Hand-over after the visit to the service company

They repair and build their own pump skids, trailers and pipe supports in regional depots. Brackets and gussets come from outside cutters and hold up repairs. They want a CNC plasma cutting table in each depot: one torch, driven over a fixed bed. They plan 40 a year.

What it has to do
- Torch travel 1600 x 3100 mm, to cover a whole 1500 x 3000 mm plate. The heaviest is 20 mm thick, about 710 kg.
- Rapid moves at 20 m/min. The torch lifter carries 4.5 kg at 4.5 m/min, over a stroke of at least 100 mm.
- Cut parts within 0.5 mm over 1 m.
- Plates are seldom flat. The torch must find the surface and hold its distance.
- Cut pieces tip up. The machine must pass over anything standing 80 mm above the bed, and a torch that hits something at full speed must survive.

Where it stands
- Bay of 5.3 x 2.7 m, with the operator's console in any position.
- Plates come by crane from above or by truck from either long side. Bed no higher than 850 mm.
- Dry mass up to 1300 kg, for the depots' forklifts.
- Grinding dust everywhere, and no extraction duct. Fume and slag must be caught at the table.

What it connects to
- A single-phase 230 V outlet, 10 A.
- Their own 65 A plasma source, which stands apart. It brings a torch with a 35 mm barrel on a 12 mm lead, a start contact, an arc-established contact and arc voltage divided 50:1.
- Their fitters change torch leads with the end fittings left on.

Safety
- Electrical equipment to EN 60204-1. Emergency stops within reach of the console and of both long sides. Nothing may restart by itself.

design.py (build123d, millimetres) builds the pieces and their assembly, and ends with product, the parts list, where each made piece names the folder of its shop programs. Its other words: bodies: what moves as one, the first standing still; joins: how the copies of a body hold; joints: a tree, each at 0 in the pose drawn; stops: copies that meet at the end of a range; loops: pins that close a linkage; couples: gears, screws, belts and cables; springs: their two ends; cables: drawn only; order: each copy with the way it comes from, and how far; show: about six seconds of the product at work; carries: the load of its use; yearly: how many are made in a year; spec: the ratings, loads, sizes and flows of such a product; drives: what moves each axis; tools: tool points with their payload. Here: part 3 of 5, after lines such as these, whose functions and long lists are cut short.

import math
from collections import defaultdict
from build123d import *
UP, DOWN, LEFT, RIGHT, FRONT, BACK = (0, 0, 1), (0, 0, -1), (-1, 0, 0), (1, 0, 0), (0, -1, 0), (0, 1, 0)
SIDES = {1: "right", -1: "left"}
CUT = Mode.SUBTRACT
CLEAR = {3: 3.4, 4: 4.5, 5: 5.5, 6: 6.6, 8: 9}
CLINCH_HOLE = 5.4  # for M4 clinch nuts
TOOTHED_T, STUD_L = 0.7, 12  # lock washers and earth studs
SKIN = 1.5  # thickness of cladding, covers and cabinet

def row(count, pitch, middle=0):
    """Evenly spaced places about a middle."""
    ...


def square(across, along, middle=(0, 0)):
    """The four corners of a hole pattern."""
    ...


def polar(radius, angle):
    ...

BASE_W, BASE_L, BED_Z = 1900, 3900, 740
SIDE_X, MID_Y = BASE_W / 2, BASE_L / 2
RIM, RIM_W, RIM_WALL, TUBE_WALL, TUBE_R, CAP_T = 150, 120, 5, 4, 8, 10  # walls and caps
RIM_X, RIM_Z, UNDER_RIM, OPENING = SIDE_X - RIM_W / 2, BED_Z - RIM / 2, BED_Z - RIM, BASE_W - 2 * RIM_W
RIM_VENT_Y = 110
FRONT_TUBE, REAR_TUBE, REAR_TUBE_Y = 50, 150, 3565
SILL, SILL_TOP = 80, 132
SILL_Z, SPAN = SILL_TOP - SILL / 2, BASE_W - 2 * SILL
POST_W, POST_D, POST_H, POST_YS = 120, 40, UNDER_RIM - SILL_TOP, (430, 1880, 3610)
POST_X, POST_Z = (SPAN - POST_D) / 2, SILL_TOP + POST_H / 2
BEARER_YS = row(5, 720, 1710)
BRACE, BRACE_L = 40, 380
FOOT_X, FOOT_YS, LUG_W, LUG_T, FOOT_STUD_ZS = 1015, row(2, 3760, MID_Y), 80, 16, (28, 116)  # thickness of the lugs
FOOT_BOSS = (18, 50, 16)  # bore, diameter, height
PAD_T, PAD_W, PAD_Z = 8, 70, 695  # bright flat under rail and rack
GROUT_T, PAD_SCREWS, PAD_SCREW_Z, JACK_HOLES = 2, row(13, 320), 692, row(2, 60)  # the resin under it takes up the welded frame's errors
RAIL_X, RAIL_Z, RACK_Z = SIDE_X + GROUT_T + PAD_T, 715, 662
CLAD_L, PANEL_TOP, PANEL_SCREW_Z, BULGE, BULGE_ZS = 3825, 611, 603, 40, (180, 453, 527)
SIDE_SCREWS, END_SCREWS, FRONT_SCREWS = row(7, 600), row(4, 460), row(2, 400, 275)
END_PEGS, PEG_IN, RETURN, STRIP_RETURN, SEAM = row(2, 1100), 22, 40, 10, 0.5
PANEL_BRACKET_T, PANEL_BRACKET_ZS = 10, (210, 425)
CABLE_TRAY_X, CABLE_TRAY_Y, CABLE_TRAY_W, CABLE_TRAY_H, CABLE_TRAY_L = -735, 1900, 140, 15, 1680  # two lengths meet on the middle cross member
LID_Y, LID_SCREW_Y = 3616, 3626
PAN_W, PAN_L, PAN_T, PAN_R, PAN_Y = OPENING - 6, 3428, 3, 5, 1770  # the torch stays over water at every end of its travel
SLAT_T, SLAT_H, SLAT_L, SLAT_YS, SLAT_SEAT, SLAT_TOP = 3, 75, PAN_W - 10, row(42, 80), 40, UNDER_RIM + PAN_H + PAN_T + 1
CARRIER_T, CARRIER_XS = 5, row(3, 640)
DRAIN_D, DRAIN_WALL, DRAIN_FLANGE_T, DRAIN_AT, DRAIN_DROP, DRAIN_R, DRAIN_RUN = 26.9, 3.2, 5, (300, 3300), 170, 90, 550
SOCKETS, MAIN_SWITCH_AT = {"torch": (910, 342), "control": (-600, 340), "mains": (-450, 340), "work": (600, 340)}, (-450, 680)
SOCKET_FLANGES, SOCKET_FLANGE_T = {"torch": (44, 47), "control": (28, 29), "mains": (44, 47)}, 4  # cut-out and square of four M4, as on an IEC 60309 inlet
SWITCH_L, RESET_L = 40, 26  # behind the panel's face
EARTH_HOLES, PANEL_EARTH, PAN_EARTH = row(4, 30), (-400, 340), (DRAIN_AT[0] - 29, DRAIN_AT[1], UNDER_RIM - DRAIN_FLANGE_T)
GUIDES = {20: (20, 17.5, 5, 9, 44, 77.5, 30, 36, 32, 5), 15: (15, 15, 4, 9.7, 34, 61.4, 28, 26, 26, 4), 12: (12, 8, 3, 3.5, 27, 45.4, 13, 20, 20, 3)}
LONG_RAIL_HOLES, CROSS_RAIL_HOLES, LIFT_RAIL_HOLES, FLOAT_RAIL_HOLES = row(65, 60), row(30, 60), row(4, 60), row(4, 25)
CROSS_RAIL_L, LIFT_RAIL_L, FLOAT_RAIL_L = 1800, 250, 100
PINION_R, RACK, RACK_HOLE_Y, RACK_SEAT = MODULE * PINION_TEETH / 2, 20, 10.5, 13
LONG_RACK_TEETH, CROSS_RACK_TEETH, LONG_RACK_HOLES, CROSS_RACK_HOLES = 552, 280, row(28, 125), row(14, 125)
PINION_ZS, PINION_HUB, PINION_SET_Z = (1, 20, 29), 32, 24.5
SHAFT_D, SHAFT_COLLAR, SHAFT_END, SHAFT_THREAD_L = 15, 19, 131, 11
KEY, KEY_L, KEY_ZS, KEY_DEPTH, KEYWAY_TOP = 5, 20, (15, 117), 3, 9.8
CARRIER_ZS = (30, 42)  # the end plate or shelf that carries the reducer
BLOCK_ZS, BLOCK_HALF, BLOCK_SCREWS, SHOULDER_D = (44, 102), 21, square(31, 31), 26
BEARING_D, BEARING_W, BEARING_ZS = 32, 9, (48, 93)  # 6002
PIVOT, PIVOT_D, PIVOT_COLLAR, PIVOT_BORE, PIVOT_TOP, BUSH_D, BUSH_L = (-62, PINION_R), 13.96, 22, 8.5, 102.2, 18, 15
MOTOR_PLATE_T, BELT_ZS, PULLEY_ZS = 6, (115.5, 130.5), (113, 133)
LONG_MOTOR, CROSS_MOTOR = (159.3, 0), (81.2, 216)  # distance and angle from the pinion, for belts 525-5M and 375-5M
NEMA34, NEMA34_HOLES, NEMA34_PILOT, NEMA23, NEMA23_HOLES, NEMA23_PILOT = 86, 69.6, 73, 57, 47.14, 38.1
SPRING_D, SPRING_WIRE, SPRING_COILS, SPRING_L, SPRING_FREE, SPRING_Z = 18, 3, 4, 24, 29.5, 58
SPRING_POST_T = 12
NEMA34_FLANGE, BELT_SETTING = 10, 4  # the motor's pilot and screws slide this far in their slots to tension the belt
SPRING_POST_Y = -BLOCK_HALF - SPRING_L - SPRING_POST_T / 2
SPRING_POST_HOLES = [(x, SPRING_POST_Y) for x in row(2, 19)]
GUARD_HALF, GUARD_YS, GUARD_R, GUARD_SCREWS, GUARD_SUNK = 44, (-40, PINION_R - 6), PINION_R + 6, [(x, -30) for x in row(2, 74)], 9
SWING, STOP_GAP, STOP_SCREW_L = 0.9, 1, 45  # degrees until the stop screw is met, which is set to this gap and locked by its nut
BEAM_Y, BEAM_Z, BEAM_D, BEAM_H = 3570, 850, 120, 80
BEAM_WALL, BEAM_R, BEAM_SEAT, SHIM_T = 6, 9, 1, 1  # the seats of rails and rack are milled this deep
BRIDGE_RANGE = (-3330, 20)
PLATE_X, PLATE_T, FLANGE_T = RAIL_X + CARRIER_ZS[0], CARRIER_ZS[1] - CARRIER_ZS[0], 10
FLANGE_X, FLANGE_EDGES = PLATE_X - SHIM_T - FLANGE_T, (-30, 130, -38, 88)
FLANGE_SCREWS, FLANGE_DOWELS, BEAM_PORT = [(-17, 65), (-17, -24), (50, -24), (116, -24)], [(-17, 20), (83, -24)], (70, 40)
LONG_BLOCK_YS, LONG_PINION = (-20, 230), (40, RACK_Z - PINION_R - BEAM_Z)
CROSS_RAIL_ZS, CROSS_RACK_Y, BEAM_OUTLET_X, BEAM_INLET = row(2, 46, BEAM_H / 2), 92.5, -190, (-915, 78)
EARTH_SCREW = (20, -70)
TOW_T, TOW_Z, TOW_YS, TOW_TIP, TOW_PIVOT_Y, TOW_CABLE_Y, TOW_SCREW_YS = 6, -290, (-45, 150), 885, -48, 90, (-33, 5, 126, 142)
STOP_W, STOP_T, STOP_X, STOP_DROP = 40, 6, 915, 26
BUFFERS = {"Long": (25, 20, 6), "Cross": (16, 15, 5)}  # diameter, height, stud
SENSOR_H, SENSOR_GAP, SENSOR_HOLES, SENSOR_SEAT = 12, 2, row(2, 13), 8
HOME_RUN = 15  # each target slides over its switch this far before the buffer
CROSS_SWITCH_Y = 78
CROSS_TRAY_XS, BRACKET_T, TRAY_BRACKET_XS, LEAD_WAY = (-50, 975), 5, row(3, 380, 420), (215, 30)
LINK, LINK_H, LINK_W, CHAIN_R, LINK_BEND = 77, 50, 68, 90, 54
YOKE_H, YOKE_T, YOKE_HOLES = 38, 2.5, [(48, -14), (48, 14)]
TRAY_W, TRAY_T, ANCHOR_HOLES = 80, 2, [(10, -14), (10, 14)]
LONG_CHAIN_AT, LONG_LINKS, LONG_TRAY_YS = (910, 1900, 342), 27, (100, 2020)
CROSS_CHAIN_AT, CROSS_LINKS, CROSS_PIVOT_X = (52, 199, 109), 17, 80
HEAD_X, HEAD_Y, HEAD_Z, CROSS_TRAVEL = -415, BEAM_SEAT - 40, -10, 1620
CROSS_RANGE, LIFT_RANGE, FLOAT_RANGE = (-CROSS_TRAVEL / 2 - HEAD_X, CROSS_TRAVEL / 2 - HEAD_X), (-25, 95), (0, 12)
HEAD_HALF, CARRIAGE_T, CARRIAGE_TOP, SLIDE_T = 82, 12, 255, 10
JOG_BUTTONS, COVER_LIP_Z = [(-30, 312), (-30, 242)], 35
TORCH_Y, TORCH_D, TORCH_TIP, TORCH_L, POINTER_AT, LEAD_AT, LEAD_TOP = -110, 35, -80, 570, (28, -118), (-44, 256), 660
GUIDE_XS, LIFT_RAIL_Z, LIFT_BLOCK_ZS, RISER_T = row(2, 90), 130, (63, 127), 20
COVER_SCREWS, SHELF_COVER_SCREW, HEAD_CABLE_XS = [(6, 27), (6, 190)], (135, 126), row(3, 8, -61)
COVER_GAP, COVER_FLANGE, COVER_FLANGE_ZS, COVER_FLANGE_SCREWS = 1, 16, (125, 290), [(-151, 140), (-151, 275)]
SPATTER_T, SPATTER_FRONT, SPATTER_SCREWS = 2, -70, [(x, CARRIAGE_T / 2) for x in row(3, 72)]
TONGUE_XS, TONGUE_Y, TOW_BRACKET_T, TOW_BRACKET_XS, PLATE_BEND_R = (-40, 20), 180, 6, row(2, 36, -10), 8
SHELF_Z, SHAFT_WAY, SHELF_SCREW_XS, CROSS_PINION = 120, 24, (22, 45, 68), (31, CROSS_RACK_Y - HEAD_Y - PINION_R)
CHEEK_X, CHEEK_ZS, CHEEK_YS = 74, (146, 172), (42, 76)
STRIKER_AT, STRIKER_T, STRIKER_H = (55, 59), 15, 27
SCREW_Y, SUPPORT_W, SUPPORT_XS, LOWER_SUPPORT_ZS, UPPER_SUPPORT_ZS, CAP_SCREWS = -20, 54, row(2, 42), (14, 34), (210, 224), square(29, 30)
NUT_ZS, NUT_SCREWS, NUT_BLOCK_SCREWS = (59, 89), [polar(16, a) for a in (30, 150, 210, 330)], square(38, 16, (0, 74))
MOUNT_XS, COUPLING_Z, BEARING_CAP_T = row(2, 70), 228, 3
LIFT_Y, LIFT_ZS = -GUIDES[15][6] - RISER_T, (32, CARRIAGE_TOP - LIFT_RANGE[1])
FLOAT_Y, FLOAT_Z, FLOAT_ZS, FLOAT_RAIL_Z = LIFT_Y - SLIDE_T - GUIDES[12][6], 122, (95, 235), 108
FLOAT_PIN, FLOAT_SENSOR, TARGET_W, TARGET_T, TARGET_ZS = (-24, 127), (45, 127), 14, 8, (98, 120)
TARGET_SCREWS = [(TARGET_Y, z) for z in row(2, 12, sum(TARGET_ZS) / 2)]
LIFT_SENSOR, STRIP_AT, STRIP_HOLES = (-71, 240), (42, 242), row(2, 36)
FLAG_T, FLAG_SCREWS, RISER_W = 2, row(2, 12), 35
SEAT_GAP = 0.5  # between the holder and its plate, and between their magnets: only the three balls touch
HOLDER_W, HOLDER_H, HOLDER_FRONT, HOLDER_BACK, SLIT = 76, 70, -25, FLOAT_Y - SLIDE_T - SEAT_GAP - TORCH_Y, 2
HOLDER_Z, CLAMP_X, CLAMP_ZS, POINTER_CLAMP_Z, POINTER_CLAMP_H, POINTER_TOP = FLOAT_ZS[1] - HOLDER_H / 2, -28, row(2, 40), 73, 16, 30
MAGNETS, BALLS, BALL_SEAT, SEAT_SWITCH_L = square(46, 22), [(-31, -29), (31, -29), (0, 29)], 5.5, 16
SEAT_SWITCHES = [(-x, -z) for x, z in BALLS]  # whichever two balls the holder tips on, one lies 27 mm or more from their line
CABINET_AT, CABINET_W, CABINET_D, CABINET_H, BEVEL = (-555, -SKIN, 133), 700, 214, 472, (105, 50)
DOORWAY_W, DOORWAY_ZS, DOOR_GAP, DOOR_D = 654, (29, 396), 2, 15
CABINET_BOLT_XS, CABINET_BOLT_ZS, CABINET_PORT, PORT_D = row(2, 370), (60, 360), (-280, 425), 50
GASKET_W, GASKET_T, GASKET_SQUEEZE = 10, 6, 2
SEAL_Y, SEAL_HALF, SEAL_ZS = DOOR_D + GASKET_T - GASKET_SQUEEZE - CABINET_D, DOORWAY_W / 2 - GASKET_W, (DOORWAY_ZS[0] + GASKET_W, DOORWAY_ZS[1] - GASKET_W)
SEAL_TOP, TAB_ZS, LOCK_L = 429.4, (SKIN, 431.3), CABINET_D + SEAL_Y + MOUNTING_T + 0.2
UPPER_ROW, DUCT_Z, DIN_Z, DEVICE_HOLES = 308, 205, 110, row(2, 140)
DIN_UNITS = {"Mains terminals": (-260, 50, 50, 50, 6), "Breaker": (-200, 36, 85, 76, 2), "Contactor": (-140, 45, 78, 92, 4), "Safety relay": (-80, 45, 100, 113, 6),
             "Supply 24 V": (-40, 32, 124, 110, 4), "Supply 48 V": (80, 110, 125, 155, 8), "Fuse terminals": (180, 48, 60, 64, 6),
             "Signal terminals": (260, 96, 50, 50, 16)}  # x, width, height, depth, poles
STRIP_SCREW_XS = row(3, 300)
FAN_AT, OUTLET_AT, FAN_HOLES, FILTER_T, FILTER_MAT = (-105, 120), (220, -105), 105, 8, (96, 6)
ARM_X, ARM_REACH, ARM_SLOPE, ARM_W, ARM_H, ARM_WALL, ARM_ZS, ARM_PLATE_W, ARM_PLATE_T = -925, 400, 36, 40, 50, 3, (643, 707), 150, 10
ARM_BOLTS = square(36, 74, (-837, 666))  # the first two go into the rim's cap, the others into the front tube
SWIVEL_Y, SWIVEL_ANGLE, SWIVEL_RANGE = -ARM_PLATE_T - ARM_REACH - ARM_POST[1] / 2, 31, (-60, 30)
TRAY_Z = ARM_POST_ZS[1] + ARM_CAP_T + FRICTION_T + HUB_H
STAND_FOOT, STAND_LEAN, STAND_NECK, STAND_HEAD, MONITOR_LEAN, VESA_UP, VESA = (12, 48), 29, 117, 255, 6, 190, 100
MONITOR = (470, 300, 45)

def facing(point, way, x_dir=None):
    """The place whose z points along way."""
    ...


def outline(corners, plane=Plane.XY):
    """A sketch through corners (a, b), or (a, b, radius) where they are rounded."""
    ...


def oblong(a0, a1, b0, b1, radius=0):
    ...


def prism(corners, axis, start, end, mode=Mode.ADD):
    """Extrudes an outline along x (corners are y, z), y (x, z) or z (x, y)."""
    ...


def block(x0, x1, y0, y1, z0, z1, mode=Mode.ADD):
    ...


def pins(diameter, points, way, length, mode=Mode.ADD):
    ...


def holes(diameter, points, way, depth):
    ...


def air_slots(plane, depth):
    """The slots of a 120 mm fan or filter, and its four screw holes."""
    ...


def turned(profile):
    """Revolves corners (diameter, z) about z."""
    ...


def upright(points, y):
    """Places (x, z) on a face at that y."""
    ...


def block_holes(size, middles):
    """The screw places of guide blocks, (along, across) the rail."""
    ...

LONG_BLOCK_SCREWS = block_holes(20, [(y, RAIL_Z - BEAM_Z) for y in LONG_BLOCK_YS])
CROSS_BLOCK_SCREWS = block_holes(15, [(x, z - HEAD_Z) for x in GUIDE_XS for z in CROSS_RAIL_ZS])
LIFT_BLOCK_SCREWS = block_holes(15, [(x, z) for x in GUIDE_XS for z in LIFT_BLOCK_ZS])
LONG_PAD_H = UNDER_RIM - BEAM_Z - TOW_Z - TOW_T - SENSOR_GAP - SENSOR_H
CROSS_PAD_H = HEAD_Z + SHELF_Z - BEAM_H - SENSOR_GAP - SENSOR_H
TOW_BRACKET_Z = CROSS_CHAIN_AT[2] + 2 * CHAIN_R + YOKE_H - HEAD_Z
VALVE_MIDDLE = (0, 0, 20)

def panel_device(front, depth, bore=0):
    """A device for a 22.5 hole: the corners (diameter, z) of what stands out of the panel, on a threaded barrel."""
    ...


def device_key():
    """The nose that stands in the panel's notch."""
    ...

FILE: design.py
def make_lock_knob():
    with BuildPart() as part:
        turned([(0, -LOCK_L), (12, -LOCK_L), (12, 5.2), (17, 5.2), (17, 8), (0, 8)])
        prism(oblong(-3, 3, -11, 11, 2), "z", 8, 18)
        block(-1, 1, -4, 4, 6, 18, CUT)  # keyhole
        block(-4, 4, -4, 4, -LOCK_L - 3, -LOCK_L)
        holes(5, [(0, 0, -LOCK_L - 3)], UP, 12)
    return part.part


def make_lock_cam():
    with BuildPart() as part:
        prism(oblong(-9, 32, -9, 9, 4), "z", -LOCK_L - 3, -LOCK_L)
        block(-4, 4, -4, 4, -LOCK_L - 3, -LOCK_L, CUT)
    return part.part


def make_clinch_nut():
    with BuildPart() as part:
        turned([(4, -0.9), (CLINCH_HOLE, -0.9), (CLINCH_HOLE, 0), (7.9, 0), (7.9, 2), (4, 2)])
    return part.part


def make_jog_button():
    with BuildPart() as part:
        panel_device([(50, 0), (50, 18)], 13)
    return part.part


def make_jog_cap():
    with BuildPart() as part:
        turned([(0, 18), (46, 18), (46, 23), (40, 26), (0, 26)])
    return part.part


def make_switch_body():
    with BuildPart() as part:
        panel_device([(48, 0), (48, 3), (28, 4), (28, 14)], SWITCH_L)
        device_key()
    return part.part


def make_reset_button():
    with BuildPart() as part:
        panel_device([(29, 0), (29, 8), (22, 8), (22, 11)], RESET_L)
    return part.part


def make_stop_mushroom():
    with BuildPart() as part:
        turned([(0, 14), (20, 14), (20, 20), (40, 22), (40, 28), (28, 33), (0, 34)])
    return part.part


def make_switch_knob():
    with BuildPart() as part:
        prism(oblong(-22, 22, -6, 6, 4), "z", 14, 32)
    return part.part


def socket_mouth(diameter, contacts):
    holes(diameter - 6, [(0, 0, 22)], DOWN, 12)
    block(-1.5, 1.5, 0, diameter / 2, 12, 22, CUT)  # keyway
    pins(2.5, [(*polar(diameter / 5, 360 * k / contacts), 10) for k in range(contacts)], UP, 8)


def make_work_socket():
    with BuildPart() as part:
        panel_device([(38, 0), (38, 4), (32, 4), (32, 22)], 20)
        device_key()
        socket_mouth(32, 1)
    return part.part


def make_flanged_socket(name, contacts):
    cut_out, pitch = SOCKET_FLANGES[name]
    with BuildPart() as part:
        prism(oblong(*row(2, pitch + 10), *row(2, pitch + 10), 4), "z", 0, SOCKET_FLANGE_T)
        pins(cut_out - 1, [(0, 0, -20)], UP, 42)
        holes(CLEAR[4], square(pitch, pitch), UP, SOCKET_FLANGE_T)
        socket_mouth(cut_out - 1, contacts)
    return part.part


def make_door_gasket():
    with BuildPart() as part:
        prism(oblong(-DOORWAY_W / 2, DOORWAY_W / 2, *DOORWAY_ZS, 2), "y", -GASKET_T, 0)
        block(-SEAL_HALF, SEAL_HALF, -GASKET_T, 0, *SEAL_ZS, CUT)
    return part.part


def make_mullion_gasket():
    with BuildPart() as part:
        block(*row(2, GASKET_W), -GASKET_T, 0, *SEAL_ZS)
    return part.part


def make_filter_grille():
    width, thickness = FILTER_MAT
    with BuildPart() as part:
        prism(oblong(-62, 62, -62, 62, 6), "z", 0, FILTER_T)
        block(*row(2, width), *row(2, width), 0, thickness, CUT)
        air_slots(Plane.XY, FILTER_T)
    return part.part


def make_filter_mat():
    width, thickness = FILTER_MAT
    with BuildPart() as part:
        block(*row(2, width), *row(2, width), 0, thickness)
    return part.part


def make_fan():  # without its inner guard
    with BuildPart() as part:
        prism(oblong(-60, 60, -60, 60, 6), "z", 0, 25)
        holes(114, [(0, 0)], UP, 25)
        holes(CLEAR[4], square(FAN_HOLES, FAN_HOLES), UP, 25)
        block(-58, 58, -3, 3, 22, 25)
        block(-3, 3, -58, 58, 22, 25)
    return part.part


def make_fan_rotor():
    with BuildPart() as part:
        pins(42, [(0, 0, 3)], UP, 19)
        with Locations(*[Rot(0, 0, 360 * k / 7) * Pos(37, 0, 12) * Rot(35, 0, 0) for k in range(7)]):
            Box(36, 24, 1.5)
    return part.part


def wall_unit(width, depth):
    """A case on a foot with two screws; it stands out toward -y."""
    block(-width / 2, width / 2, -3, 0, -76, 76)
    block(-width / 2, width / 2, -depth, -3, -63, 63)
    holes(CLEAR[4], [(0, 0, z) for z in DEVICE_HOLES], FRONT, 3)


def make_stepper_driver():
    with BuildPart() as part:
        wall_unit(48, 97)
        with Locations(*[(20, y, 0) for y in row(7, 11, -50)]):
            Box(8, 6, 126, mode=CUT)  # cooling fins
        block(-18, -6, -108, -97, -55, -10)  # plug for supply and motor
        block(-18, -8, -106, -97, 20, 55)  # plug for step and direction
    return part.part


def make_motion_controller():
    with BuildPart() as part:
        wall_unit(100, 56)
        for x in (-46, 34):
            block(x, x + 12, -68, -56, -55, 55)
        block(-8, 8, -56, -44, 30, 44, CUT)  # RJ45
    return part.part


def make_computer():
    with BuildPart() as part:
        wall_unit(38, 140)
        with Locations(*[(0, -140, z) for z in row(5, 22)]):
            Box(7, 16, 14, mode=CUT)  # USB and video sockets
    return part.part


def make_din_rail():
    """EN 60715, 35 x 7.5."""
    upper = [(0, 13.5), (-6.5, 13.5), (-6.5, 17.5), (-7.5, 17.5), (-7.5, 12.5), (-1, 12.5)]
    with BuildPart() as part:
        prism(upper + [(y, -z) for y, z in upper[::-1]], "x", -310, 310)
        holes(CLEAR[4], [(x, 0, 0) for x in STRIP_SCREW_XS], FRONT, 1)
    return part.part


def make_din_unit(name):
    """A case that clips round the 35 mm rail, with two rows of terminals."""
    _, width, height, depth, poles = DIN_UNITS[name]
    with BuildPart() as part:
        block(-width / 2, width / 2, 8 - depth, -4, -height / 2, height / 2)
        block(-width / 2, width / 2, -depth, 8 - depth, 16 - height / 2, height / 2 - 16)
        block(-width / 2, width / 2, -7.5, -6.5, -17.5, 17.5, CUT)
        block(-width / 2, width / 2, -6.5, -4, -16.5, 16.5, CUT)
        holes(4.5, [(x, 8 - depth, z) for x in row(poles, width / poles) for z in row(2, height - 16)], BACK, 4)
    return part.part


def make_wire_duct():
    with BuildPart() as part:
        block(-310, 310, -60, 0, -20, 20)
        block(-310, 310, -60, -2, -18, 18, CUT)
        with Locations(*[(x, -34, 0) for x in row(29, 20)]):
            Box(10, 52, 40, mode=CUT)
        holes(CLEAR[4], [(x, 0, 0) for x in STRIP_SCREW_XS], FRONT, 2)
    return part.part


def make_monitor():
    width, height, depth = MONITOR
    with BuildPart() as part:
        loft([outline(oblong(-150, 150, -95, 95, 6)), outline(oblong(-width / 2, width / 2, -height / 2, height / 2, 6), Plane.XY.offset(depth - 18))])
        prism(oblong(-width / 2, width / 2, -height / 2, height / 2, 6), "z", depth - 18, depth)
        block(14 - width / 2, width / 2 - 14, 28 - height / 2, height / 2 - 12, depth - 4, depth, CUT)
        holes(4, square(VESA, VESA), UP, 9)
    return part.part


def make_screen():
    width, height, depth = MONITOR
    with BuildPart() as part:
        block(14 - width / 2, width / 2 - 14, 28 - height / 2, height / 2 - 12, depth - 4, depth - 1)
    return part.part


def make_keyboard():
    with BuildPart() as part:
        prism(oblong(-145, 145, -55, 55, 5), "z", 0, 5)
        with Locations((0, 0, 5.5)), GridLocations(19, 19, 14, 5):
            Box(16, 16, 1)
    return part.part


def make_mouse():
    with BuildPart() as part:
        prism(oblong(-33, 33, -55, 55, 30), "z", 0, 32)
        fillet(part.edges().group_by(Axis.Z)[-1], 24)
    return part.part


# The machine, put together in order

places, bodies, screws_used = defaultdict(list), defaultdict(list, frame=[]), {}
joins, joints, loops, couples, stops, springs, cables = [], [], [], [], [], [], []

BRIDGE = Pos(0, BEAM_Y, BEAM_Z)
HEAD = BRIDGE * Pos(HEAD_X, HEAD_Y, HEAD_Z)
CABINET = Pos(CABINET_AT)
CONSOLE = Pos(ARM_X, SWIVEL_Y, TRAY_Z) * Rot(0, 0, SWIVEL_ANGLE)
VALVE = facing((DRAIN_AT[0], DRAIN_AT[1] + DRAIN_RUN, UNDER_RIM - DRAIN_DROP), BACK, LEFT)
HERE = Location()
SILL_SCREWS = [upright([(x, SILL_TOP) for x in END_PEGS], y) for y in (PEG_IN, BASE_L - PEG_IN)]


class Bench:
    """Steps of assembly, given in the coordinates of one frame."""

    def __init__(self, frame=HERE, body="frame", steps=None):
        self.frame, self.body, self.steps = frame, body, [] if steps is None else steps

    def at(self, frame, body=None):
        """The same steps, seen from another frame."""
        return Bench(frame, body or self.body, self.steps)

    def aside(self, body=None):
        """A bench for a group that is built apart."""
        return Bench(self.frame, body or self.body)

    def point(self, p):
        return [round(v, 3) for v in (self.frame * Pos(p)).position]

    def way(self, w):
        return [round(v, 6) for v in (self.frame * Pos(w)).position - self.frame.position]

    def copy(self, piece, at=HERE, body=None):
        places[piece].append(self.frame * (at if isinstance(at, Location) else Pos(at)))
        name = f"{piece}-{len(places[piece])}"
        bodies[body or self.body].append(name)
        return name

    def put(self, names, way=UP, travel=100, path=None, in_place=None):
        how = {"in_place": in_place} if in_place else {"path": [self.way(move) for move in path]} if path else {"from": self.way(way), "travel": travel}
        self.steps.append({"put": list(names), **how})
        return names

    def many(self, piece, ats, way=UP, travel=100, body=None, **how):
        return self.put([self.copy(piece, at, body) for at in ats], way, travel, **how)

    def one(self, piece, at=HERE, way=UP, travel=100, body=None, **how):
        return self.many(piece, [at], way, travel, body, **how)[0]

    def screws(self, kind, size, length, points, way, body=None, reached=None):
        """Screws whose heads bear at these points and look along way; reached: the side that they are brought in from."""
        # Those of rails, racks, bridge and head are set with medium threadlocker, which is listed as no join
        piece = f"{kind} screw M{size}x{length}"
        screws_used[piece] = (kind, size, length)
        return self.many(piece, [facing(p, way) for p in points], way, length + 3, body, path=reached and [Vector(way) * (length + 8), reached])

    def washer_screws(self, size, length, points, way, kind="Cap"):
        self.many(f"Washer M{size}", [facing(p, way) for p in points], way, 100)
        self.screws(kind, size, length, [Vector(p) + Vector(way) * size / 5 for p in points], way)

    def rivet_nuts(self, tube, size, points, way):
        join("crimp", tube, *self.many(f"Rivet nut M{size}", [facing(p, -Vector(way)) for p in points], way, 20))  # drawn without the bulge behind the wall

    def earth_stud(self, sheet, point, way):
        join("weld", sheet, self.one("Weld stud", facing(point, way), way, 20))

    def earth_nut(self, point, way):
        self.one("Toothed washer M6", facing(point, way), way, 20)
        self.one("Nut M6", facing(Vector(point) + Vector(way) * TOOTHED_T, way), way, 20)

    def locked_screws(self, size, length, points, way, kind="Cap"):
        self.many(f"Toothed washer M{size}", [facing(p, way) for p in points], way, 10)
        self.screws(kind, size, length, [Vector(p) + Vector(way) * TOOTHED_T for p in points], way)

    def panel_screws(self, points, way):
        """The last one earths the panel: its toothed washer bites into a bare ring."""
        self.screws("Panel", 5, 10, points[:-1], way)
        self.locked_screws(5, 10, points[-1:], way, "Panel")

    def take(self, name, group, way=UP, travel=200, **how):
        self.steps.append({"group": name, "steps": group.steps})
        self.put(["@" + name], way, travel, **how)

    def joint(self, name, kind, on, at, axis, **more):
        joints.append({"name": name, "type": kind, "on": on, "moves": name, "at": self.point(at), "axis": self.way(axis), **more})

    def run(self, corners, radius, body=None):
        """A cable's way along corners that are rounded."""
        corners = [Vector(c) for c in corners]
        ways = [(b - a).normalized() for a, b in zip(corners, corners[1:])]
        marks = [(corners[0], ways[0])]
        for corner, before, after in zip(corners[1:], ways, ways[1:]):
            reach = radius * math.tan(math.radians(before.get_angle(after)) / 2)
            marks += [(corner - before * reach, before), (corner + after * reach, after)]
        return [[body or self.body, self.point(p), self.way(w)] for p, w in marks + [(corners[-1], ways[-1])]]


def join(how, first, *others):
    joins.extend([first, other, how] for other in others)


def outward(side, x, y, z):
    """A place on the right or left side: z looks outward and y up."""
    return facing((side * x, y, z), (side, 0, 0), (0, side, 0))


def across(side, x, thickness):
    """The place of a plate drawn in (y, z) that begins x from the centre line."""
    return facing((min(side * x, side * (x + thickness)), 0, 0), RIGHT, BACK)


def chain_angles(count, end_x):
    """The direction of each link when the last pivot stands at end_x."""
    def solve(too_far, low, high):
        for _ in range(26):
            middle = (low + high) / 2
            low, high = (low, middle) if too_far(middle) else (middle, high)
        return low

    def on_track(s, bend):
        turn = min(max((s - bend) / CHAIN_R, 0), math.pi)
        return min(s, bend) + CHAIN_R * math.sin(turn) - max(s - bend - math.pi * CHAIN_R, 0), CHAIN_R * (1 - math.cos(turn))

    def pivots(bend):
        s, found = 0, [(0, 0)]
        for _ in range(count):
            straight = s + LINK < bend or s > bend + math.pi * CHAIN_R
            s = s + LINK if straight else solve(lambda t: math.dist(on_track(t, bend), found[-1]) > LINK, s + LINK, s + 1.1 * LINK)
            found.append(on_track(s, bend))
        return found

    line = pivots(solve(lambda bend: pivots(bend)[-1][0] > end_x, 0, count * LINK - math.pi * CHAIN_R))
    return [abs(math.degrees(math.atan2(b[1] - a[1], b[0] - a[0]))) for a, b in zip(line, line[1:])]


class Chain:
    """An energy chain, link by link: screwed to its tray at one end, and by a yoke to what tows it at the other."""

    def __init__(self, name, bench, count, towed_by, end_x, capped=False):
        self.bench, self.count, self.end_x = bench, count, end_x
        self.links = [(bench.body, Pos(-LINK, 0, 0))]
        bench.one("Chain anchor", self.links[0][1], UP, 60)
        bench.screws("Button", 5, 12, [(x - LINK, y, 4 - LINK_H / 2) for x, y in ANCHOR_HOLES], UP)
        bench.many("Nut M5", [facing((x - LINK, y, -LINK_H / 2 - TRAY_T), DOWN) for x, y in ANCHOR_HOLES], DOWN, 15)
        self.bends = self.bends_at(0)
        for k, bend in enumerate(self.bends):
            before, at = self.links[-1]
            body, at = f"{name} link {k + 1}", at * Pos(LINK, 0, 0) * Rot(0, -bend, 0)
            bench.joint(body, "hinge", before, at.position, FRONT, range=[-bend, LINK_BEND - bend], limp=True)
            bench.one("Chain link", at, body=body, in_place="opened")  # its cheeks snap over the pivots of the last; the chain is sold joined
            self.links.append((body, at))
            if capped:
                for side in SIDES:
                    bench.one("Pivot cap", at * facing((0, side * LINK_W / 2, 0), (0, side, 0)), (0, side, 0), 4, body)
        self.end = bench.at(bench.frame * Pos(end_x, 0, 2 * CHAIN_R) * Rot(0, 180, 0), towed_by)
        for side in SIDES:
            self.end.one("Yoke bush", facing((0, side * LINK_W / 2, 0), (0, side, 0)), (0, side, 0), 5)
        self.end.one("Chain yoke", in_place="opened")  # snapped on like a link
        loops.append({"between": [towed_by, body], "at": self.end.point((0, 0, 0)), "axis": self.end.way(BACK)})

    def bends_at(self, moved):
        angles = [0] + [round(a, 3) for a in chain_angles(self.count, self.end_x + moved)]
        return [round(b - a, 3) for a, b in zip(angles, angles[1:])]

    def roll(self, before, after):
        """The links' joints after a short move; two in the bend are left to follow."""
        bends = self.bends_at(after)
        kept = [min(pair) for pair in zip(self.bends_at(before), bends)]
        free = kept.index(max(kept))
        return {self.links[k + 1][0]: round(bends[k] - self.bends[k], 3) for k in range(self.count) if k not in (free, free + 1)}

    def lane(self, y, z=0):
        return [[body, self.bench.point((at * Pos(LINK / 2, y, z)).position), self.bench.way((at * Pos(RIGHT)).position - at.position)] for body, at in self.links]


def fit_buffer(bench, kind, stop):
    return bench.at(bench.frame * stop).one(f"{kind} buffer", HERE, UP, 15)


def fit_sensor(bench, at):
    bench = bench.at(bench.frame * at)
    bench.one("Inductive switch", HERE, UP, 15)
    bench.screws("Cap", 3, 16, [(x, 0, SENSOR_SEAT) for x in SENSOR_HOLES], UP)

def fit_rail(bench, piece, size, at, pattern, length):
    bench = bench.at(bench.frame * at)
    bench.one(piece, HERE, UP, 40)
    bench.screws("Cap", GUIDES[size][2], length, [(x, 0, GUIDES[size][3]) for x in pattern], UP)


def fit_rack(bench, piece, at, pattern):
    bench = bench.at(bench.frame * at)
    rack = bench.one(piece, HERE, UP, 40)
    bench.screws("Cap", 5, 20, [(x, RACK_HOLE_Y, RACK_SEAT) for x in pattern], UP)
    return rack


def long_stops(side):
    front, rear = (BEAM_Y + edge + end for edge, end in zip(TOW_YS, BRIDGE_RANGE))
    x, z, height = side * STOP_X, UNDER_RIM - STOP_DROP, BUFFERS["Long"][1]
    return [facing((x, front - height, z), BACK, RIGHT), facing((x, rear + height, z), FRONT, LEFT)]


def long_switch(side):
    return facing((side * STOP_X, BEAM_Y + TOW_YS[1] + BRIDGE_RANGE[1] - HOME_RUN, UNDER_RIM - LONG_PAD_H), DOWN, (-side, 0, 0))


CROSS_SWITCH = Pos(HOME_RUN - CROSS_TRAVEL / 2 - HEAD_HALF, CROSS_SWITCH_Y, BEAM_H + CROSS_PAD_H)


def weld_frame(bench):
    """MAG fillet and butt welds; then the rim is tapped, the frame is painted, and the rivet nuts are set."""
    # No weld beads are drawn
    members = bench.many("Cross member", [(0, y, SILL_Z) for y in POST_YS])
    sills = bench.many("Side sill", [Pos(side * (SIDE_X - SILL / 2), MID_Y, SILL_Z) * Rot(0, 0, 90 * side) for side in SIDES])
    ends = bench.many("End sill", [Pos(0, SILL / 2, SILL_Z), Pos(0, BASE_L - SILL / 2, SILL_Z) * Rot(0, 0, 180)])
    rims = []
    for side, side_sill in zip(SIDES, sills):
        out, turn = (side, 0, 0), Rot(0, 0, 90 * side)
        lugs = bench.many("Foot lug", [Pos(side * FOOT_X, y, SILL_TOP - SILL) * Rot(0, 0, 90 - 90 * side) for y in FOOT_YS], out)
        join("weld", side_sill, *members, *ends, *lugs)
        for lug, y in zip(lugs, FOOT_YS):
            join("weld", lug, bench.one("Foot boss", (side * FOOT_X, y, SILL_TOP - SILL)))
        posts = bench.many("Post", [facing((side * POST_X, y, POST_Z), (-side, 0, 0), UP) for y in POST_YS])
        rim = bench.one("Rim tube", Pos(side * RIM_X, MID_Y, RIM_Z) * turn)
        for post, member in zip(posts, members):
            join("weld", post, member, rim)
        for k, lean in ((0, 1), (2, -1)):
            leg = BRACE_L / math.sqrt(8)
            at = facing((side * POST_X, POST_YS[k] + lean * (POST_W / 2 + leg), UNDER_RIM - leg), (lean, 0, 0), (0, lean, 1))
            join("weld", bench.one("Brace", at, out), posts[k], rim)
        join("weld", rim, bench.one("Rim cap" if side > 0 else "Console cap", (side * RIM_X, 0, RIM_Z), FRONT), bench.one("Rim cap", (side * RIM_X, BASE_L - CAP_T, RIM_Z), BACK))
        join("weld", rim, *bench.many("Long stop", long_stops(side), out))
        join("weld", rim, bench.one("Long switch pad", long_switch(side), out))
        join("weld", bench.one("Long tray", long_chain_frame(side) * Pos(0, 0, -LINK_H / 2), out), *posts[:2])
        for post, y in zip(posts, POST_YS):
            join("weld", post, bench.one("Panel bracket", Pos(side * (SIDE_X + BULGE), y) * Rot(0, 0, 90 - 90 * side), out))
        rims.append(rim)
    for k, y in enumerate(row(2, CABLE_TRAY_L, CABLE_TRAY_Y)):
        join("weld", bench.one("Cable tray", Pos(CABLE_TRAY_X, y, SILL_TOP) * Rot(0, 0, 90)), *members[k:k + 2])
    bearers = bench.many("Bearer", [(0, y, UNDER_RIM - SILL / 2) for y in BEARER_YS], DOWN)
    posts = bench.many("Cabinet post", [facing((CABINET_AT[0] + x, POST_D / 2, POST_Z), FRONT, UP) for x in CABINET_BOLT_XS])
    front, rear = bench.one("Front tube", (0, FRONT_TUBE / 2, RIM_Z), UP, 200), bench.one("Rear tube", (0, REAR_TUBE_Y, RIM_Z), UP, 200)
    for rim in rims:
        join("weld", rim, front, rear, *bearers)
    for post in posts:
        join("weld", post, ends[0], front)
    for post, x in zip(posts, CABINET_BOLT_XS):
        bench.rivet_nuts(post, 8, [(CABINET_AT[0] + x, 0, CABINET_AT[2] + z) for z in CABINET_BOLT_ZS], FRONT)
    bench.rivet_nuts(front, 8, upright(ARM_BOLTS[2:], 0), FRONT)
    for tube, points in zip(ends, SILL_SCREWS):
        bench.rivet_nuts(tube, 6, points, UP)
    bench.rivet_nuts(members[2], 6, [(x, POST_YS[2], SILL_TOP) for x in EARTH_HOLES], UP)
    bench.one("Grommet", (-RIM_X, RIM_VENT_Y, UNDER_RIM), DOWN, 15)
    return bearers


def long_chain_frame(side):
    return Pos(side * LONG_CHAIN_AT[0], *LONG_CHAIN_AT[1:]) * Rot(0, 0, -90)


def fit_feet(bench):  # each stud is turned in its lug to level the bed and locked by its nut; it is given no joint
    feet = [(side * FOOT_X, y) for side in SIDES for y in FOOT_YS]
    for foot in feet:
        bench.put([bench.copy(part, foot) for part in ("Foot pad", "Foot disc", "Foot stud")], DOWN)
    bench.many("Nut M16", [(*foot, SILL_TOP - SILL + FOOT_BOSS[2]) for foot in feet])


def fit_rail_pads(bench):
    """On the levelled frame, two jack screws beside each fixing screw set the pads straight, plumb and parallel within 0.05.

    The gap is then filled with steel-filled epoxy, and the jack screws come out when it has cured.
    """
    for k, side in enumerate(SIDES):
        seat = bench.at(outward(side, SIDE_X + GROUT_T, MID_Y, PAD_Z))
        pad = seat.one("Rail pad", HERE, UP, 20)
        seat.screws("Button", 6, 16, [(x, PAD_SCREW_Z - PAD_Z, PAD_T) for x in PAD_SCREWS], UP)
        join("glue", seat.one("Pad grout", in_place="poured"), pad, f"Rim tube-{k + 1}")


def fit_bed(bench, bearers):
    pan = Bench(Pos(0, PAN_Y, UNDER_RIM))
    trough = pan.one("Pan")
    carriers = pan.many("Slat carrier", [(x, 0, PAN_T) for x in CARRIER_XS], UP, 200)
    join("weld", trough, *carriers, *pan.many("Pan end", [Rot(0, 0, turn) * Pos(0, PAN_L / 2) for turn in (180, 0)], UP, 200))
    bench.take("water pan", pan)
    join("rests", trough, *bearers)
    drain = Bench(Pos(*DRAIN_AT, UNDER_RIM))
    pipe, flange = drain.one("Drain pipe"), drain.one("Drain flange", facing((0, 0, 0), DOWN), UP, 20)
    drain.at(HERE).earth_stud(flange, PAN_EARTH, DOWN)  # for the work lead; on the flange it can't burn through the pan's floor
    bench.take("drain", drain, DOWN)
    bench.earth_nut(PAN_EARTH, DOWN)
    join("weld", flange, pipe, trough)
    valve = bench.at(VALVE)
    parts = valve.put([valve.copy("Drain valve"), valve.copy("Valve lever", body="drain valve")], UP, 30)
    valve.joint("drain valve", "hinge", "frame", VALVE_MIDDLE, FRONT, range=[0, 90], holds_by=parts)
    slats = bench.many("Slat", [(0, PAN_Y + y, SLAT_TOP - SLAT_H / 2) for y in SLAT_YS])
    for slat in slats:
        join("rests", slat, *carriers)
    bench.one("Earth bar", (0, POST_YS[2], SILL_TOP), UP, 30)
    bench.locked_screws(6, 20, [(x, POST_YS[2], SILL_TOP + 5) for x in EARTH_HOLES], UP)  # each also takes a cable lug
    return slats


def fit_cladding(bench):
    """The front panel drops over two screw heads on the sill; it and the strips over the slots are screwed to the rim."""
    for side, name in SIDES.items():
        bench.one(f"Side strip {name}", (side * SIDE_X, MID_Y), (side, 0, 0))
        bench.panel_screws([(side * (SIDE_X + SKIN), MID_Y + y, PANEL_SCREW_Z) for y in SIDE_SCREWS], (side, 0, 0))
    bench.screws("Cap", 6, 12, SILL_SCREWS[0], UP)
    bench.one("Front panel", path=[(0, 0, 8), (0, -100, 0)])
    bench.panel_screws([(x, -SKIN, PANEL_SCREW_Z) for x in [RIM_X, *FRONT_SCREWS[::-1]]], FRONT)


def fit_side_panels(bench):
    """They go on when the chains are hitched and wired, and come off again with no cable undone."""
    for side, name in SIDES.items():
        bench.one(f"Side panel {name}", (side * SIDE_X, MID_Y), (side, 0, 0), 200)
        bench.panel_screws([(side * (SIDE_X + BULGE + SKIN), y, z) for y in POST_YS for z in PANEL_BRACKET_ZS], (side, 0, 0))


def fit_rear_panel(bench):
    rear = Bench(Pos(0, CLAD_L + SKIN))
    rear.one("Rear panel")
    for name, (_, pitch) in SOCKET_FLANGES.items():
        socket, corners = rear.at(rear.frame * facing(*upright([SOCKETS[name]], 0), BACK, LEFT)), square(pitch, pitch)
        socket.one(f"{name.capitalize()} socket", HERE, UP, 30)
        socket.screws("Button", 4, 10, [(*p, SOCKET_FLANGE_T) for p in corners], UP)
        socket.many("Nut M4", [facing((*p, -SKIN), DOWN) for p in corners], DOWN, 25)
    for parts, point in zip((["Work socket"], ["Main switch", "Switch knob"]), upright([SOCKETS["work"], MAIN_SWITCH_AT], 0)):
        fit_panel_device(rear, parts, facing(point, BACK, LEFT))
    rear.locked_screws(5, 12, upright([PANEL_EARTH], -SKIN), FRONT)
    rear.many("Nut M5", [facing(p, BACK) for p in upright([PANEL_EARTH], 0)], BACK, 15)
    bench.take("rear panel", rear, BACK, 350)
    bench.screws("Cap", 6, 12, [(x, y, z + SKIN) for x, y, z in SILL_SCREWS[1]], UP)
    bench.screws("Panel", 5, 10, [(x, LID_SCREW_Y, BED_Z + SKIN) for x in END_SCREWS], UP)


def fit_panel_device(bench, parts, at, moving=None, wall=SKIN, nut_path=None):
    bench = bench.at(bench.frame * at)
    names = bench.put([bench.copy(part, HERE, moving if k else None) for k, part in enumerate(parts)], UP, 50)
    bench.one("Panel nut", facing((0, 0, -wall), DOWN), DOWN, 45, path=nut_path)
    return names


def fit_spring_post(bench, name):
    """On the plate that carries a reducer: the post, the stop screw and the spring that holds the pinion in the rack."""
    face = SPRING_POST_Y + SPRING_POST_T / 2
    bench.one("Spring post", (0, SPRING_POST_Y, CARRIER_ZS[1]), UP, 30)
    bench.screws("Cap", 5, 20, [(*p, CARRIER_ZS[0]) for p in SPRING_POST_HOLES], DOWN)
    screw = bench.screws("Set", 6, STOP_SCREW_L, [(0, -BLOCK_HALF - STOP_GAP - STOP_SCREW_L, SPRING_Z)], FRONT)[0]
    bench.one("Nut M6", facing((0, face - SPRING_POST_T, SPRING_Z), FRONT), FRONT, 14)
    spring = bench.one("Mesh spring", facing((0, face, SPRING_Z), BACK), BACK, 30)
    springs.append({"copy": spring, "from": [bench.body, bench.point((0, face, SPRING_Z))], "to": [f"{name} swing", bench.point((0, -BLOCK_HALF, SPRING_Z))]})
    return screw


def fit_reducer(bench, name, hand, axis, rack, gap_x, stop_screw):
    """Stepper, 3:1 belt and pinion on a swing block. gap_x: where a tooth gap of the rack lies."""
    swing, pinion, rotor = (f"{name} {part}" for part in ("swing", "pinion", "motor"))
    kind, motor_at = ("Cross", polar(*CROSS_MOTOR)) if axis == "carriage" else ("Long", (hand * LONG_MOTOR[0], 0))
    pivot, flip, top = (hand * PIVOT[0], PIVOT[1]), Rot(0, 0, 90 - 90 * hand), BLOCK_ZS[1] + MOTOR_PLATE_T
    mesh = Rot(0, 0, 90 - math.degrees(gap_x / PINION_R))

    shaft = bench.aside(pinion)
    spindle = shaft.one("Pinion shaft", mesh)
    outer_rings = []
    for z in BEARING_ZS:
        inner, outer = shaft.put([shaft.copy("Shaft bearing inner", (0, 0, z)), shaft.copy("Shaft bearing outer", (0, 0, z), swing)])
        join("press", inner, spindle)
        outer_rings.append(outer)
        if z == BEARING_ZS[0]:
            shaft.one("Inner spacer", (0, 0, z + BEARING_W))
            shaft.one("Outer spacer", (0, 0, z + BEARING_W), body=swing)

    motor = bench.aside(rotor)
    case, turning = motor.put([motor.copy("Axis motor", (*motor_at, BLOCK_ZS[1]), swing), motor.copy("Axis rotor", (*motor_at, BLOCK_ZS[1]))])
    small = motor.one("Motor pulley", motor_at, UP, 40)
    motor.screws("Set", 4, 6, [(motor_at[0] - 13, motor_at[1], PULLEY_ZS[0] - 4)], LEFT)

    unit = bench.aside(swing)
    housing = unit.one(f"Swing block {SIDES[hand]}")
    join("press", housing, unit.one("Pivot bush", (*pivot, BLOCK_ZS[0]), DOWN, 20), unit.one("Pivot bush", (*pivot, BLOCK_ZS[1] - BUSH_L), UP, 20), *outer_rings)
    unit.take(f"{name} shaft", shaft, UP, 120)
    unit.one(f"{kind} motor plate", Pos(0, 0, BLOCK_ZS[1]) * flip, UP, 40)
    unit.screws("Button", 5, 16, [(*p, top) for p in BLOCK_SCREWS], UP)
    unit.take(f"{name} stepper", motor, DOWN, 150)
    corners = square(NEMA34_HOLES, NEMA34_HOLES, motor_at)
    unit.washer_screws(5, 25, [(*p, top) for p in corners], UP, "Button")
    unit.many("Flange nut M5", [facing((*p, BLOCK_ZS[1] - NEMA34_FLANGE), DOWN) for p in corners], DOWN, 80)
    keyed = unit.at(unit.frame * mesh, pinion)
    keyed.one("Key", (SHAFT_D / 2 - KEY_DEPTH, 0, KEY_ZS[1]), path=[(3.1, 0, 0), (0, 0, 40)])
    large = keyed.one("Shaft pulley", HERE, UP, 40)
    keyed.one("Shaft washer", (0, 0, PULLEY_ZS[1]), UP, 10)
    keyed.locked_screws(5, 12, [(0, 0, PULLEY_ZS[1] + 1.5)], UP, "Button")
    belt = unit.one(f"{kind} belt", Rot(0, 0, math.degrees(math.atan2(motor_at[1], motor_at[0]))), in_place="wound")  # endless, slipped on with the motor loose

    bench.one("Pivot sleeve", pivot, UP, 30)
    bench.take(f"{name} reducer", unit)
    bench.one("Pivot washer", (*pivot, PIVOT_TOP), path=[(0, 0, 2), (-hand * 20, 20, 0), (0, 0, 40)])
    bench.screws("Cap", 8, 75, [(*pivot, PIVOT_TOP + 2)], UP)
    keyed = bench.at(bench.frame * mesh, pinion)
    keyed.one("Key", (SHAFT_D / 2 - KEY_DEPTH, 0, KEY_ZS[0]), RIGHT, 10)
    gear = keyed.one("Pinion", HERE, DOWN, 40)
    keyed.screws("Set", 4, 8, [(-SHAFT_D / 2 - 8, 0, PINION_SET_Z)], LEFT)

    bench.joint(swing, "hinge", bench.body, (*pivot, sum(BLOCK_ZS) / 2), (0, 0, -hand), range=[0, SWING])
    bench.joint(pinion, "hinge", swing, (0, 0, sum(BLOCK_ZS) / 2), (0, 0, hand))
    bench.joint(rotor, "hinge", swing, (*motor_at, BLOCK_ZS[1] - 5), (0, 0, hand))
    stops.append({"joint": swing, "at": SWING, "between": [housing, stop_screw]})
    couples.append({"follows": pinion, "drive": axis, "ratio": math.degrees(1 / PINION_R), "between": [gear, rack]})
    couples.append({"follows": rotor, "drive": pinion, "between": [small, large], "belt": belt})
    return [case, turning]


def weld_beam():
    """Once it is welded, its seats are milled and its flanges faced."""
    beam = Bench(BRIDGE, "bridge")
    tube = beam.one("Beam", (0, BEAM_D / 2, BEAM_H / 2))
    for side in SIDES:
        join("weld", tube, beam.one("Beam flange", across(side, FLANGE_X, FLANGE_T), (side, 0, 0)))
    ends = [facing((side * (CROSS_TRAVEL / 2 + STRIKER_T / 2 + BUFFERS["Cross"][1]) + STRIKER_AT[0], HEAD_Y + STRIKER_AT[1], BEAM_H + 10), (-side, 0, 0), (0, -side, 0)) for side in (-1, 1)]
    brackets = beam.many("Tray bracket", [(x, 0, 0) for x in TRAY_BRACKET_XS], BACK)
    join("weld", tube, *brackets, *beam.many("Cross stop", ends), beam.one("Cross switch pad", CROSS_SWITCH))
    join("weld", beam.one("Cross tray", Pos(CROSS_CHAIN_AT) * Pos(0, 0, -LINK_H / 2)), *brackets)
    for end, at in zip(ends, CROSS_RANGE):
        stops.append({"joint": "carriage", "at": at, "between": ["Striker-1", fit_buffer(beam, "Cross", end)]})
    fit_sensor(beam, CROSS_SWITCH)
    for z in CROSS_RAIL_ZS:
        fit_rail(beam, "Cross rail", 15, facing((0, BEAM_SEAT, z), FRONT, RIGHT), CROSS_RAIL_HOLES, 16)
    rack = fit_rack(beam, "Cross rack", Pos(0, CROSS_RACK_Y, BEAM_H - BEAM_SEAT), CROSS_RACK_HOLES)
    beam.one("Beam grommet", facing((BEAM_OUTLET_X, BEAM_D, BEAM_H / 2), FRONT), BACK, 15)
    beam.many("Slit grommet", [facing((x - BRACKET_T / 2, *LEAD_WAY), RIGHT) for x in TRAY_BRACKET_XS], path=[(-15, 0, 0), (0, 0, -60)])
    beam.one("Lead grommet", facing((*BEAM_INLET, BEAM_H), DOWN), UP, 15)
    for x in GUIDE_XS:
        beam.many("Cross block", [facing((HEAD_X + x, BEAM_SEAT, z), FRONT, RIGHT) for z in CROSS_RAIL_ZS], body="carriage", path=[(CROSS_RAIL_L / 2 + 38 - HEAD_X - x, 0, 0), (0, -60, 0)])
    return beam, rack


def fit_bridge(bench):
    motors = []
    for side, name in SIDES.items():
        out = (side, 0, 0)
        fit_rail(bench, "Long rail", 20, outward(side, RAIL_X, MID_Y, RAIL_Z), LONG_RAIL_HOLES, 16)
        rack = fit_rack(bench, "Long rack", outward(side, RAIL_X, MID_Y, RACK_Z), LONG_RACK_HOLES)
        bridge = bench.at(BRIDGE, "bridge")
        bridge.many("Long block", [outward(side, RAIL_X, y, RAIL_Z - BEAM_Z) for y in LONG_BLOCK_YS], BACK, 450)
        end = bridge.aside()
        end.one("End plate", across(side, PLATE_X, PLATE_T))
        drive = end.at(BRIDGE * outward(side, RAIL_X, *LONG_PINION))
        motors.append(fit_reducer(drive, name, side, "bridge", rack, side * (MID_Y - BEAM_Y - LONG_PINION[0]), fit_spring_post(drive, name)))
        drive.one("Pinion guard", HERE, DOWN, 40)
        drive.screws("Cap", 5, 30, [(*p, GUARD_SUNK) for p in GUARD_SCREWS], DOWN)
        end.locked_screws(5, 12, [(side * (PLATE_X + PLATE_T), *EARTH_SCREW)], out)
        bridge.take(f"{name} bridge end", end, out)
        bridge.washer_screws(5, 18, [(side * (PLATE_X + PLATE_T), *p) for p in LONG_BLOCK_SCREWS], out)
        arm = bridge.one("Tow arm", Pos(0, 0, TOW_Z + TOW_T / 2) * Rot(0, 90 - 90 * side, 0), out, 250)
        bridge.screws("Button", 6, 16, [(side * (PLATE_X + PLATE_T / 2), y, TOW_Z) for y in TOW_SCREW_YS], DOWN, reached=(side * 150, 0, 0))
        long_chains[side].end.screws("Cap", 5, 8, [(*p, YOKE_T - YOKE_H) for p in YOKE_HOLES], UP, reached=(400, 0, 0))
        stops.extend({"joint": "bridge", "at": at, "between": [arm, buffer]} for at, buffer in zip(BRIDGE_RANGE, long_buffers[side]))
    beam, rack = weld_beam()
    bridge.take("beam", beam)
    for k, side in enumerate(SIDES):
        bridge.one("Flange shim", across(side, PLATE_X - SHIM_T, SHIM_T), UP, 150)
        bridge.screws("Cap", 8, 25, [(side * (PLATE_X + PLATE_T), *p) for p in FLANGE_SCREWS], (side, 0, 0))
        join("press", f"End plate-{k + 1}", *bridge.many("Dowel 6x20", [facing((side * (PLATE_X + PLATE_T), *p), (-side, 0, 0)) for p in FLANGE_DOWELS], (side, 0, 0), 25))
    joints.insert(0, {"name": "bridge", "type": "slide", "on": "frame", "moves": "bridge", "at": [RAIL_X + 10, BEAM_Y + LONG_BLOCK_YS[0], RAIL_Z], "axis": BACK, "range": BRIDGE_RANGE})
    return motors, rack


def fit_carriage(bench, rack):
    carriage = bench.aside()
    carriage.one("Shelf", (0, 0, SHELF_Z))
    carriage.one("Striker", (*STRIKER_AT, SHELF_Z), DOWN, 20)
    carriage.screws("Cap", 5, 20, [(STRIKER_AT[0], y, SHELF_Z + PLATE_T) for y in row(2, 20, STRIKER_AT[1])], UP)
    carriage.one("Shelf cheek", (CHEEK_X, 0, SHELF_Z + PLATE_T))
    carriage.screws("Cap", 5, 20, [(CHEEK_X, y, SHELF_Z) for y in CHEEK_YS], DOWN)
    drive = carriage.at(HEAD * Pos(*CROSS_PINION, SHELF_Z - CARRIER_ZS[0]))
    motor = fit_reducer(drive, "cross", 1, "carriage", rack, -HEAD_X - CROSS_PINION[0], fit_spring_post(drive, "cross"))
    carriage.one("Carriage plate", HERE, FRONT)
    carriage.screws("Cap", 5, 20, [(x, 5.5, SHELF_Z + PLATE_T / 2) for x in SHELF_SCREW_XS] + [(CHEEK_X, 5.5, z) for z in CHEEK_ZS], FRONT)
    carriage.one("Spatter guard", HERE, DOWN, 20)
    carriage.screws("Button", 4, 10, [(*p, 0) for p in SPATTER_SCREWS], DOWN)
    bench.take("carriage", carriage, FRONT, 250)
    bench.screws("Cap", 4, 12, upright(CROSS_BLOCK_SCREWS, 4.5), FRONT)
    bench.one("Terminal strip", facing((STRIP_AT[0], CARRIAGE_T, STRIP_AT[1]), BACK, RIGHT), UP, 40)
    bench.screws("Cap", 3, 10, [(STRIP_AT[0] + x, CARRIAGE_T + 4, STRIP_AT[1]) for x in STRIP_HOLES], BACK)
    joints.insert(1, {"name": "carriage", "type": "slide", "on": "bridge", "moves": "carriage", "at": bench.point((0, -HEAD_Y - 10, CROSS_RAIL_ZS[0] - HEAD_Z)), "axis": RIGHT, "range": CROSS_RANGE})
    return motor


def fit_lift(bench):
    low, high = LOWER_SUPPORT_ZS[0], UPPER_SUPPORT_ZS[1]
    for x in GUIDE_XS:
        fit_rail(bench, "Lift rail", 15, facing((x, 0, LIFT_RAIL_Z), FRONT, UP), LIFT_RAIL_HOLES, 20)
    bench.many("Lift block", [facing((x, 0, z), FRONT, UP) for x in GUIDE_XS for z in LIFT_BLOCK_ZS], UP, 250, "lift")
    fit_sensor(bench, facing((LIFT_SENSOR[0], 0, LIFT_SENSOR[1]), FRONT, UP))

    screw = Bench(HEAD * Pos(0, SCREW_Y), "carriage")
    spindle, nut = screw.put([screw.copy("Ball screw", HERE, "lift screw"), screw.copy("Ball nut", (0, 0, NUT_ZS[1]), "lift")])
    nut_block = screw.one("Nut block", (0, 0, NUT_ZS[1]), DOWN, body="lift")
    screw.screws("Cap", 4, 16, [(*p, NUT_ZS[1] + 8) for p in NUT_SCREWS], UP, "lift")
    for kind, at, z, way in (("Lower", facing((0, 0, low), DOWN, RIGHT), low, DOWN), ("Upper", Pos(0, 0, high), high - 9, UP)):
        support = screw.one(f"{kind} support", at, way, 50)
        inner, outer = screw.put([screw.copy(f"{kind} bearing inner", (0, 0, z), "lift screw"), screw.copy(f"{kind} bearing outer", (0, 0, z))], way, 40)
        join("press", inner, spindle)
        join("press", outer, support)
    screw.one("Bearing nut", (0, 0, low - 8), DOWN, 15, "lift screw")
    screw.one("Bearing cap", (0, 0, low), DOWN, 15)
    screw.screws("Cap", 3, 10, [(*p, low - BEARING_CAP_T) for p in CAP_SCREWS], DOWN)
    coupling = screw.one("Coupling", (0, 0, COUPLING_Z), UP, 20, "lift screw")
    bench.take("ball screw", screw, FRONT)
    bench.screws("Cap", 5, 50, [(x, 2 * SCREW_Y, sum(zs) / 2) for x in SUPPORT_XS for zs in (LOWER_SUPPORT_ZS, UPPER_SUPPORT_ZS)], FRONT)
    mount, top = bench.one("Lift motor mount", (0, 0, CARRIAGE_TOP)), CARRIAGE_TOP + SLIDE_T
    bench.screws("Cap", 5, 20, [(x, CARRIAGE_T / 2, top) for x in MOUNT_XS], UP)
    at = facing((0, SCREW_Y, top), DOWN, RIGHT)
    motor = bench.put([bench.copy("Lift motor", at), bench.copy("Lift rotor", at, "lift screw")])
    bench.screws("Cap", 4, 12, [(*p, top + 5) for p in square(NEMA23_HOLES, NEMA23_HOLES, (0, SCREW_Y))], UP)
    join("clamp", coupling, spindle, motor[1])

    lift, face = bench.at(HEAD, "lift"), LIFT_Y - SLIDE_T
    flagged = lift.aside()
    flagged.one("Riser", (GUIDE_XS[0], LIFT_Y, 0))
    flagged.one("Home flag", HERE, LEFT)
    flagged.screws("Cap", 3, 8, [(GUIDE_XS[0] - RISER_W / 2 - FLAG_T, LIFT_Y + RISER_T / 2, LIFT_BLOCK_ZS[1] + z) for z in FLAG_SCREWS], LEFT)
    lift.take("left riser", flagged, FRONT)
    lift.one("Riser", (GUIDE_XS[1], LIFT_Y, 0), FRONT)
    plate = lift.one("Lift plate", (0, LIFT_Y, 0), FRONT)
    lift.washer_screws(4, 35, upright(LIFT_BLOCK_SCREWS, face), FRONT)
    lift.screws("Cap", 5, 20, upright(NUT_BLOCK_SCREWS, face), FRONT)
    fit_rail(lift, "Float rail", 12, facing((0, face, FLOAT_RAIL_Z), FRONT, UP), FLOAT_RAIL_HOLES, 10)
    fit_sensor(lift, facing((FLOAT_SENSOR[0], face, FLOAT_SENSOR[1]), FRONT, UP))
    pin = lift.one("Dowel 6x30", facing(*upright([FLOAT_PIN], LIFT_Y), FRONT), FRONT, 20)
    join("press", plate, pin)
    bench.joint("lift", "slide", "carriage", (GUIDE_XS[0], -10, LIFT_BLOCK_ZS[0]), UP, range=LIFT_RANGE)  # it ends 10 mm below the slats' tops, where the float gives way
    bench.joint("lift screw", "hinge", "carriage", (0, SCREW_Y, low + 7), UP)
    bench.joint("float", "slide", "lift", (0, face - 5, FLOAT_Z), UP, range=FLOAT_RANGE, holds_by="load")
    couples.append({"follows": "lift screw", "drive": "lift", "ratio": -360 / 5, "between": [spindle, nut], "unit": True})
    stops.append({"joint": "lift", "at": LIFT_RANGE[0], "between": [nut_block, "Lower support-1"]})
    stops.append({"joint": "lift", "at": LIFT_RANGE[1], "between": [plate, mount]})
    stops.extend({"joint": "float", "at": at, "between": ["Float plate-1", pin]} for at in FLOAT_RANGE)
    return motor


def fit_torch(bench):
    """The holder floats on its own rail, and its steel target trips a switch about 4 mm up.

    Magnets draw it onto three balls. In a collision it tips off them, and one of three seat switches in series opens.
    """
    face, edge = FLOAT_Y - SLIDE_T, HOLDER_W / 2
    bench.one("Float block", facing((0, LIFT_Y - SLIDE_T, FLOAT_Z), FRONT, UP))
    slide = bench.aside()
    seat = slide.at(HEAD * Pos(0, face, HOLDER_Z))
    plate = slide.one("Float plate", (0, face, 0))
    magnets = seat.many("Magnet", [facing(p, BACK) for p in upright(MAGNETS, 0)], FRONT, 15)
    join("glue", plate, *magnets)
    join("press", plate, *seat.many("Ball", upright(BALLS, 1), FRONT, 15))
    seat.many("Seat switch", [facing(p, BACK) for p in upright(SEAT_SWITCHES, -SEAT_GAP)], BACK, 15)
    seat.many("Thin nut M6", [facing(p, BACK) for p in upright(SEAT_SWITCHES, SLIDE_T)], BACK, 15)
    slide.one("Float target", (edge, 0, 0), RIGHT, 20)
    slide.screws("Cap", 3, 20, [(edge + TARGET_W, *p) for p in TARGET_SCREWS], RIGHT)
    bench.take("float slide", slide, FRONT, 100)
    bench.screws("Cap", 3, 8, upright(block_holes(12, [(0, FLOAT_Z)]), face + 5), FRONT)

    clamp = Bench(HEAD * Pos(0, TORCH_Y, HOLDER_Z), "float")
    holder = clamp.one("Torch holder")
    keepers = clamp.many("Magnet", [facing(p, FRONT) for p in upright(MAGNETS, HOLDER_BACK)], BACK, 15)
    join("glue", holder, *keepers)
    torch = clamp.put([clamp.copy(part, (0, 0, TORCH_TIP - HOLDER_Z)) for part in ("Torch", "Torch shield", "Torch nut")], UP, 330)[0]
    clamp.screws("Cap", 5, 30, [(CLAMP_X, HOLDER_FRONT + 6, z) for z in CLAMP_ZS], FRONT)
    join("clamp", holder, torch)
    low, (x, y) = clamp.at(HEAD * Pos(0, TORCH_Y, POINTER_CLAMP_Z)), POINTER_AT
    join("clamp", low.one("Pointer clamp", HERE, DOWN, 180), torch)
    low.screws("Cap", 5, 30, [(CLAMP_X, HOLDER_FRONT + 6, 0)], FRONT)
    low.one("Laser pointer", (x, y - TORCH_Y, 0), DOWN)
    low.screws("Set", 4, 8, [(x, y - TORCH_Y - 14, 0)], FRONT)
    bench.take("torch", clamp, FRONT)
    for pair in zip(keepers, magnets):
        join("magnet", *pair)


def fit_head_cover(bench):
    cover = bench.aside()
    wrap = cover.one("Head wrap")
    join("press", wrap, *cover.many("Clinch nut M4", [facing((SKIN - HEAD_HALF, *p), RIGHT) for p in COVER_FLANGE_SCREWS], RIGHT, 200))
    hood = cover.one("Head hood", HERE, DOWN)
    join("weld", hood, wrap)
    join("weld", cover.one("Head side right", (HEAD_HALF, 0, 0), RIGHT), hood, wrap)
    for y, z in JOG_BUTTONS:
        fit_panel_device(cover, ["Jog button", "Jog cap"], facing((HEAD_HALF + SKIN, y, z), RIGHT))
    bench.take("head cover", cover, RIGHT, 200)
    bench.screws("Button", 4, 10, [(HEAD_HALF + SKIN, *p) for p in (*COVER_SCREWS, SHELF_COVER_SCREW)], RIGHT)
    bench.one("Head side left", (-HEAD_HALF - SKIN, 0, 0), LEFT)
    bench.screws("Button", 4, 10, [(-HEAD_HALF - SKIN, *p) for p in (*COVER_SCREWS, SHELF_COVER_SCREW, *COVER_FLANGE_SCREWS)], LEFT)
    bench.one("Tow bracket", HERE, UP, 300)
    bench.screws("Cap", 6, 16, [(x, TONGUE_Y + TOW_BRACKET_T, SHELF_Z + PLATE_T / 2) for x in TOW_BRACKET_XS], BACK)
    bench.one("Lead bush", (*LEAD_AT, TOW_BRACKET_Z), UP, 15)
    cross_chain.end.screws("Cap", 5, 8, [(*p, YOKE_T - YOKE_H) for p in YOKE_HOLES], UP)
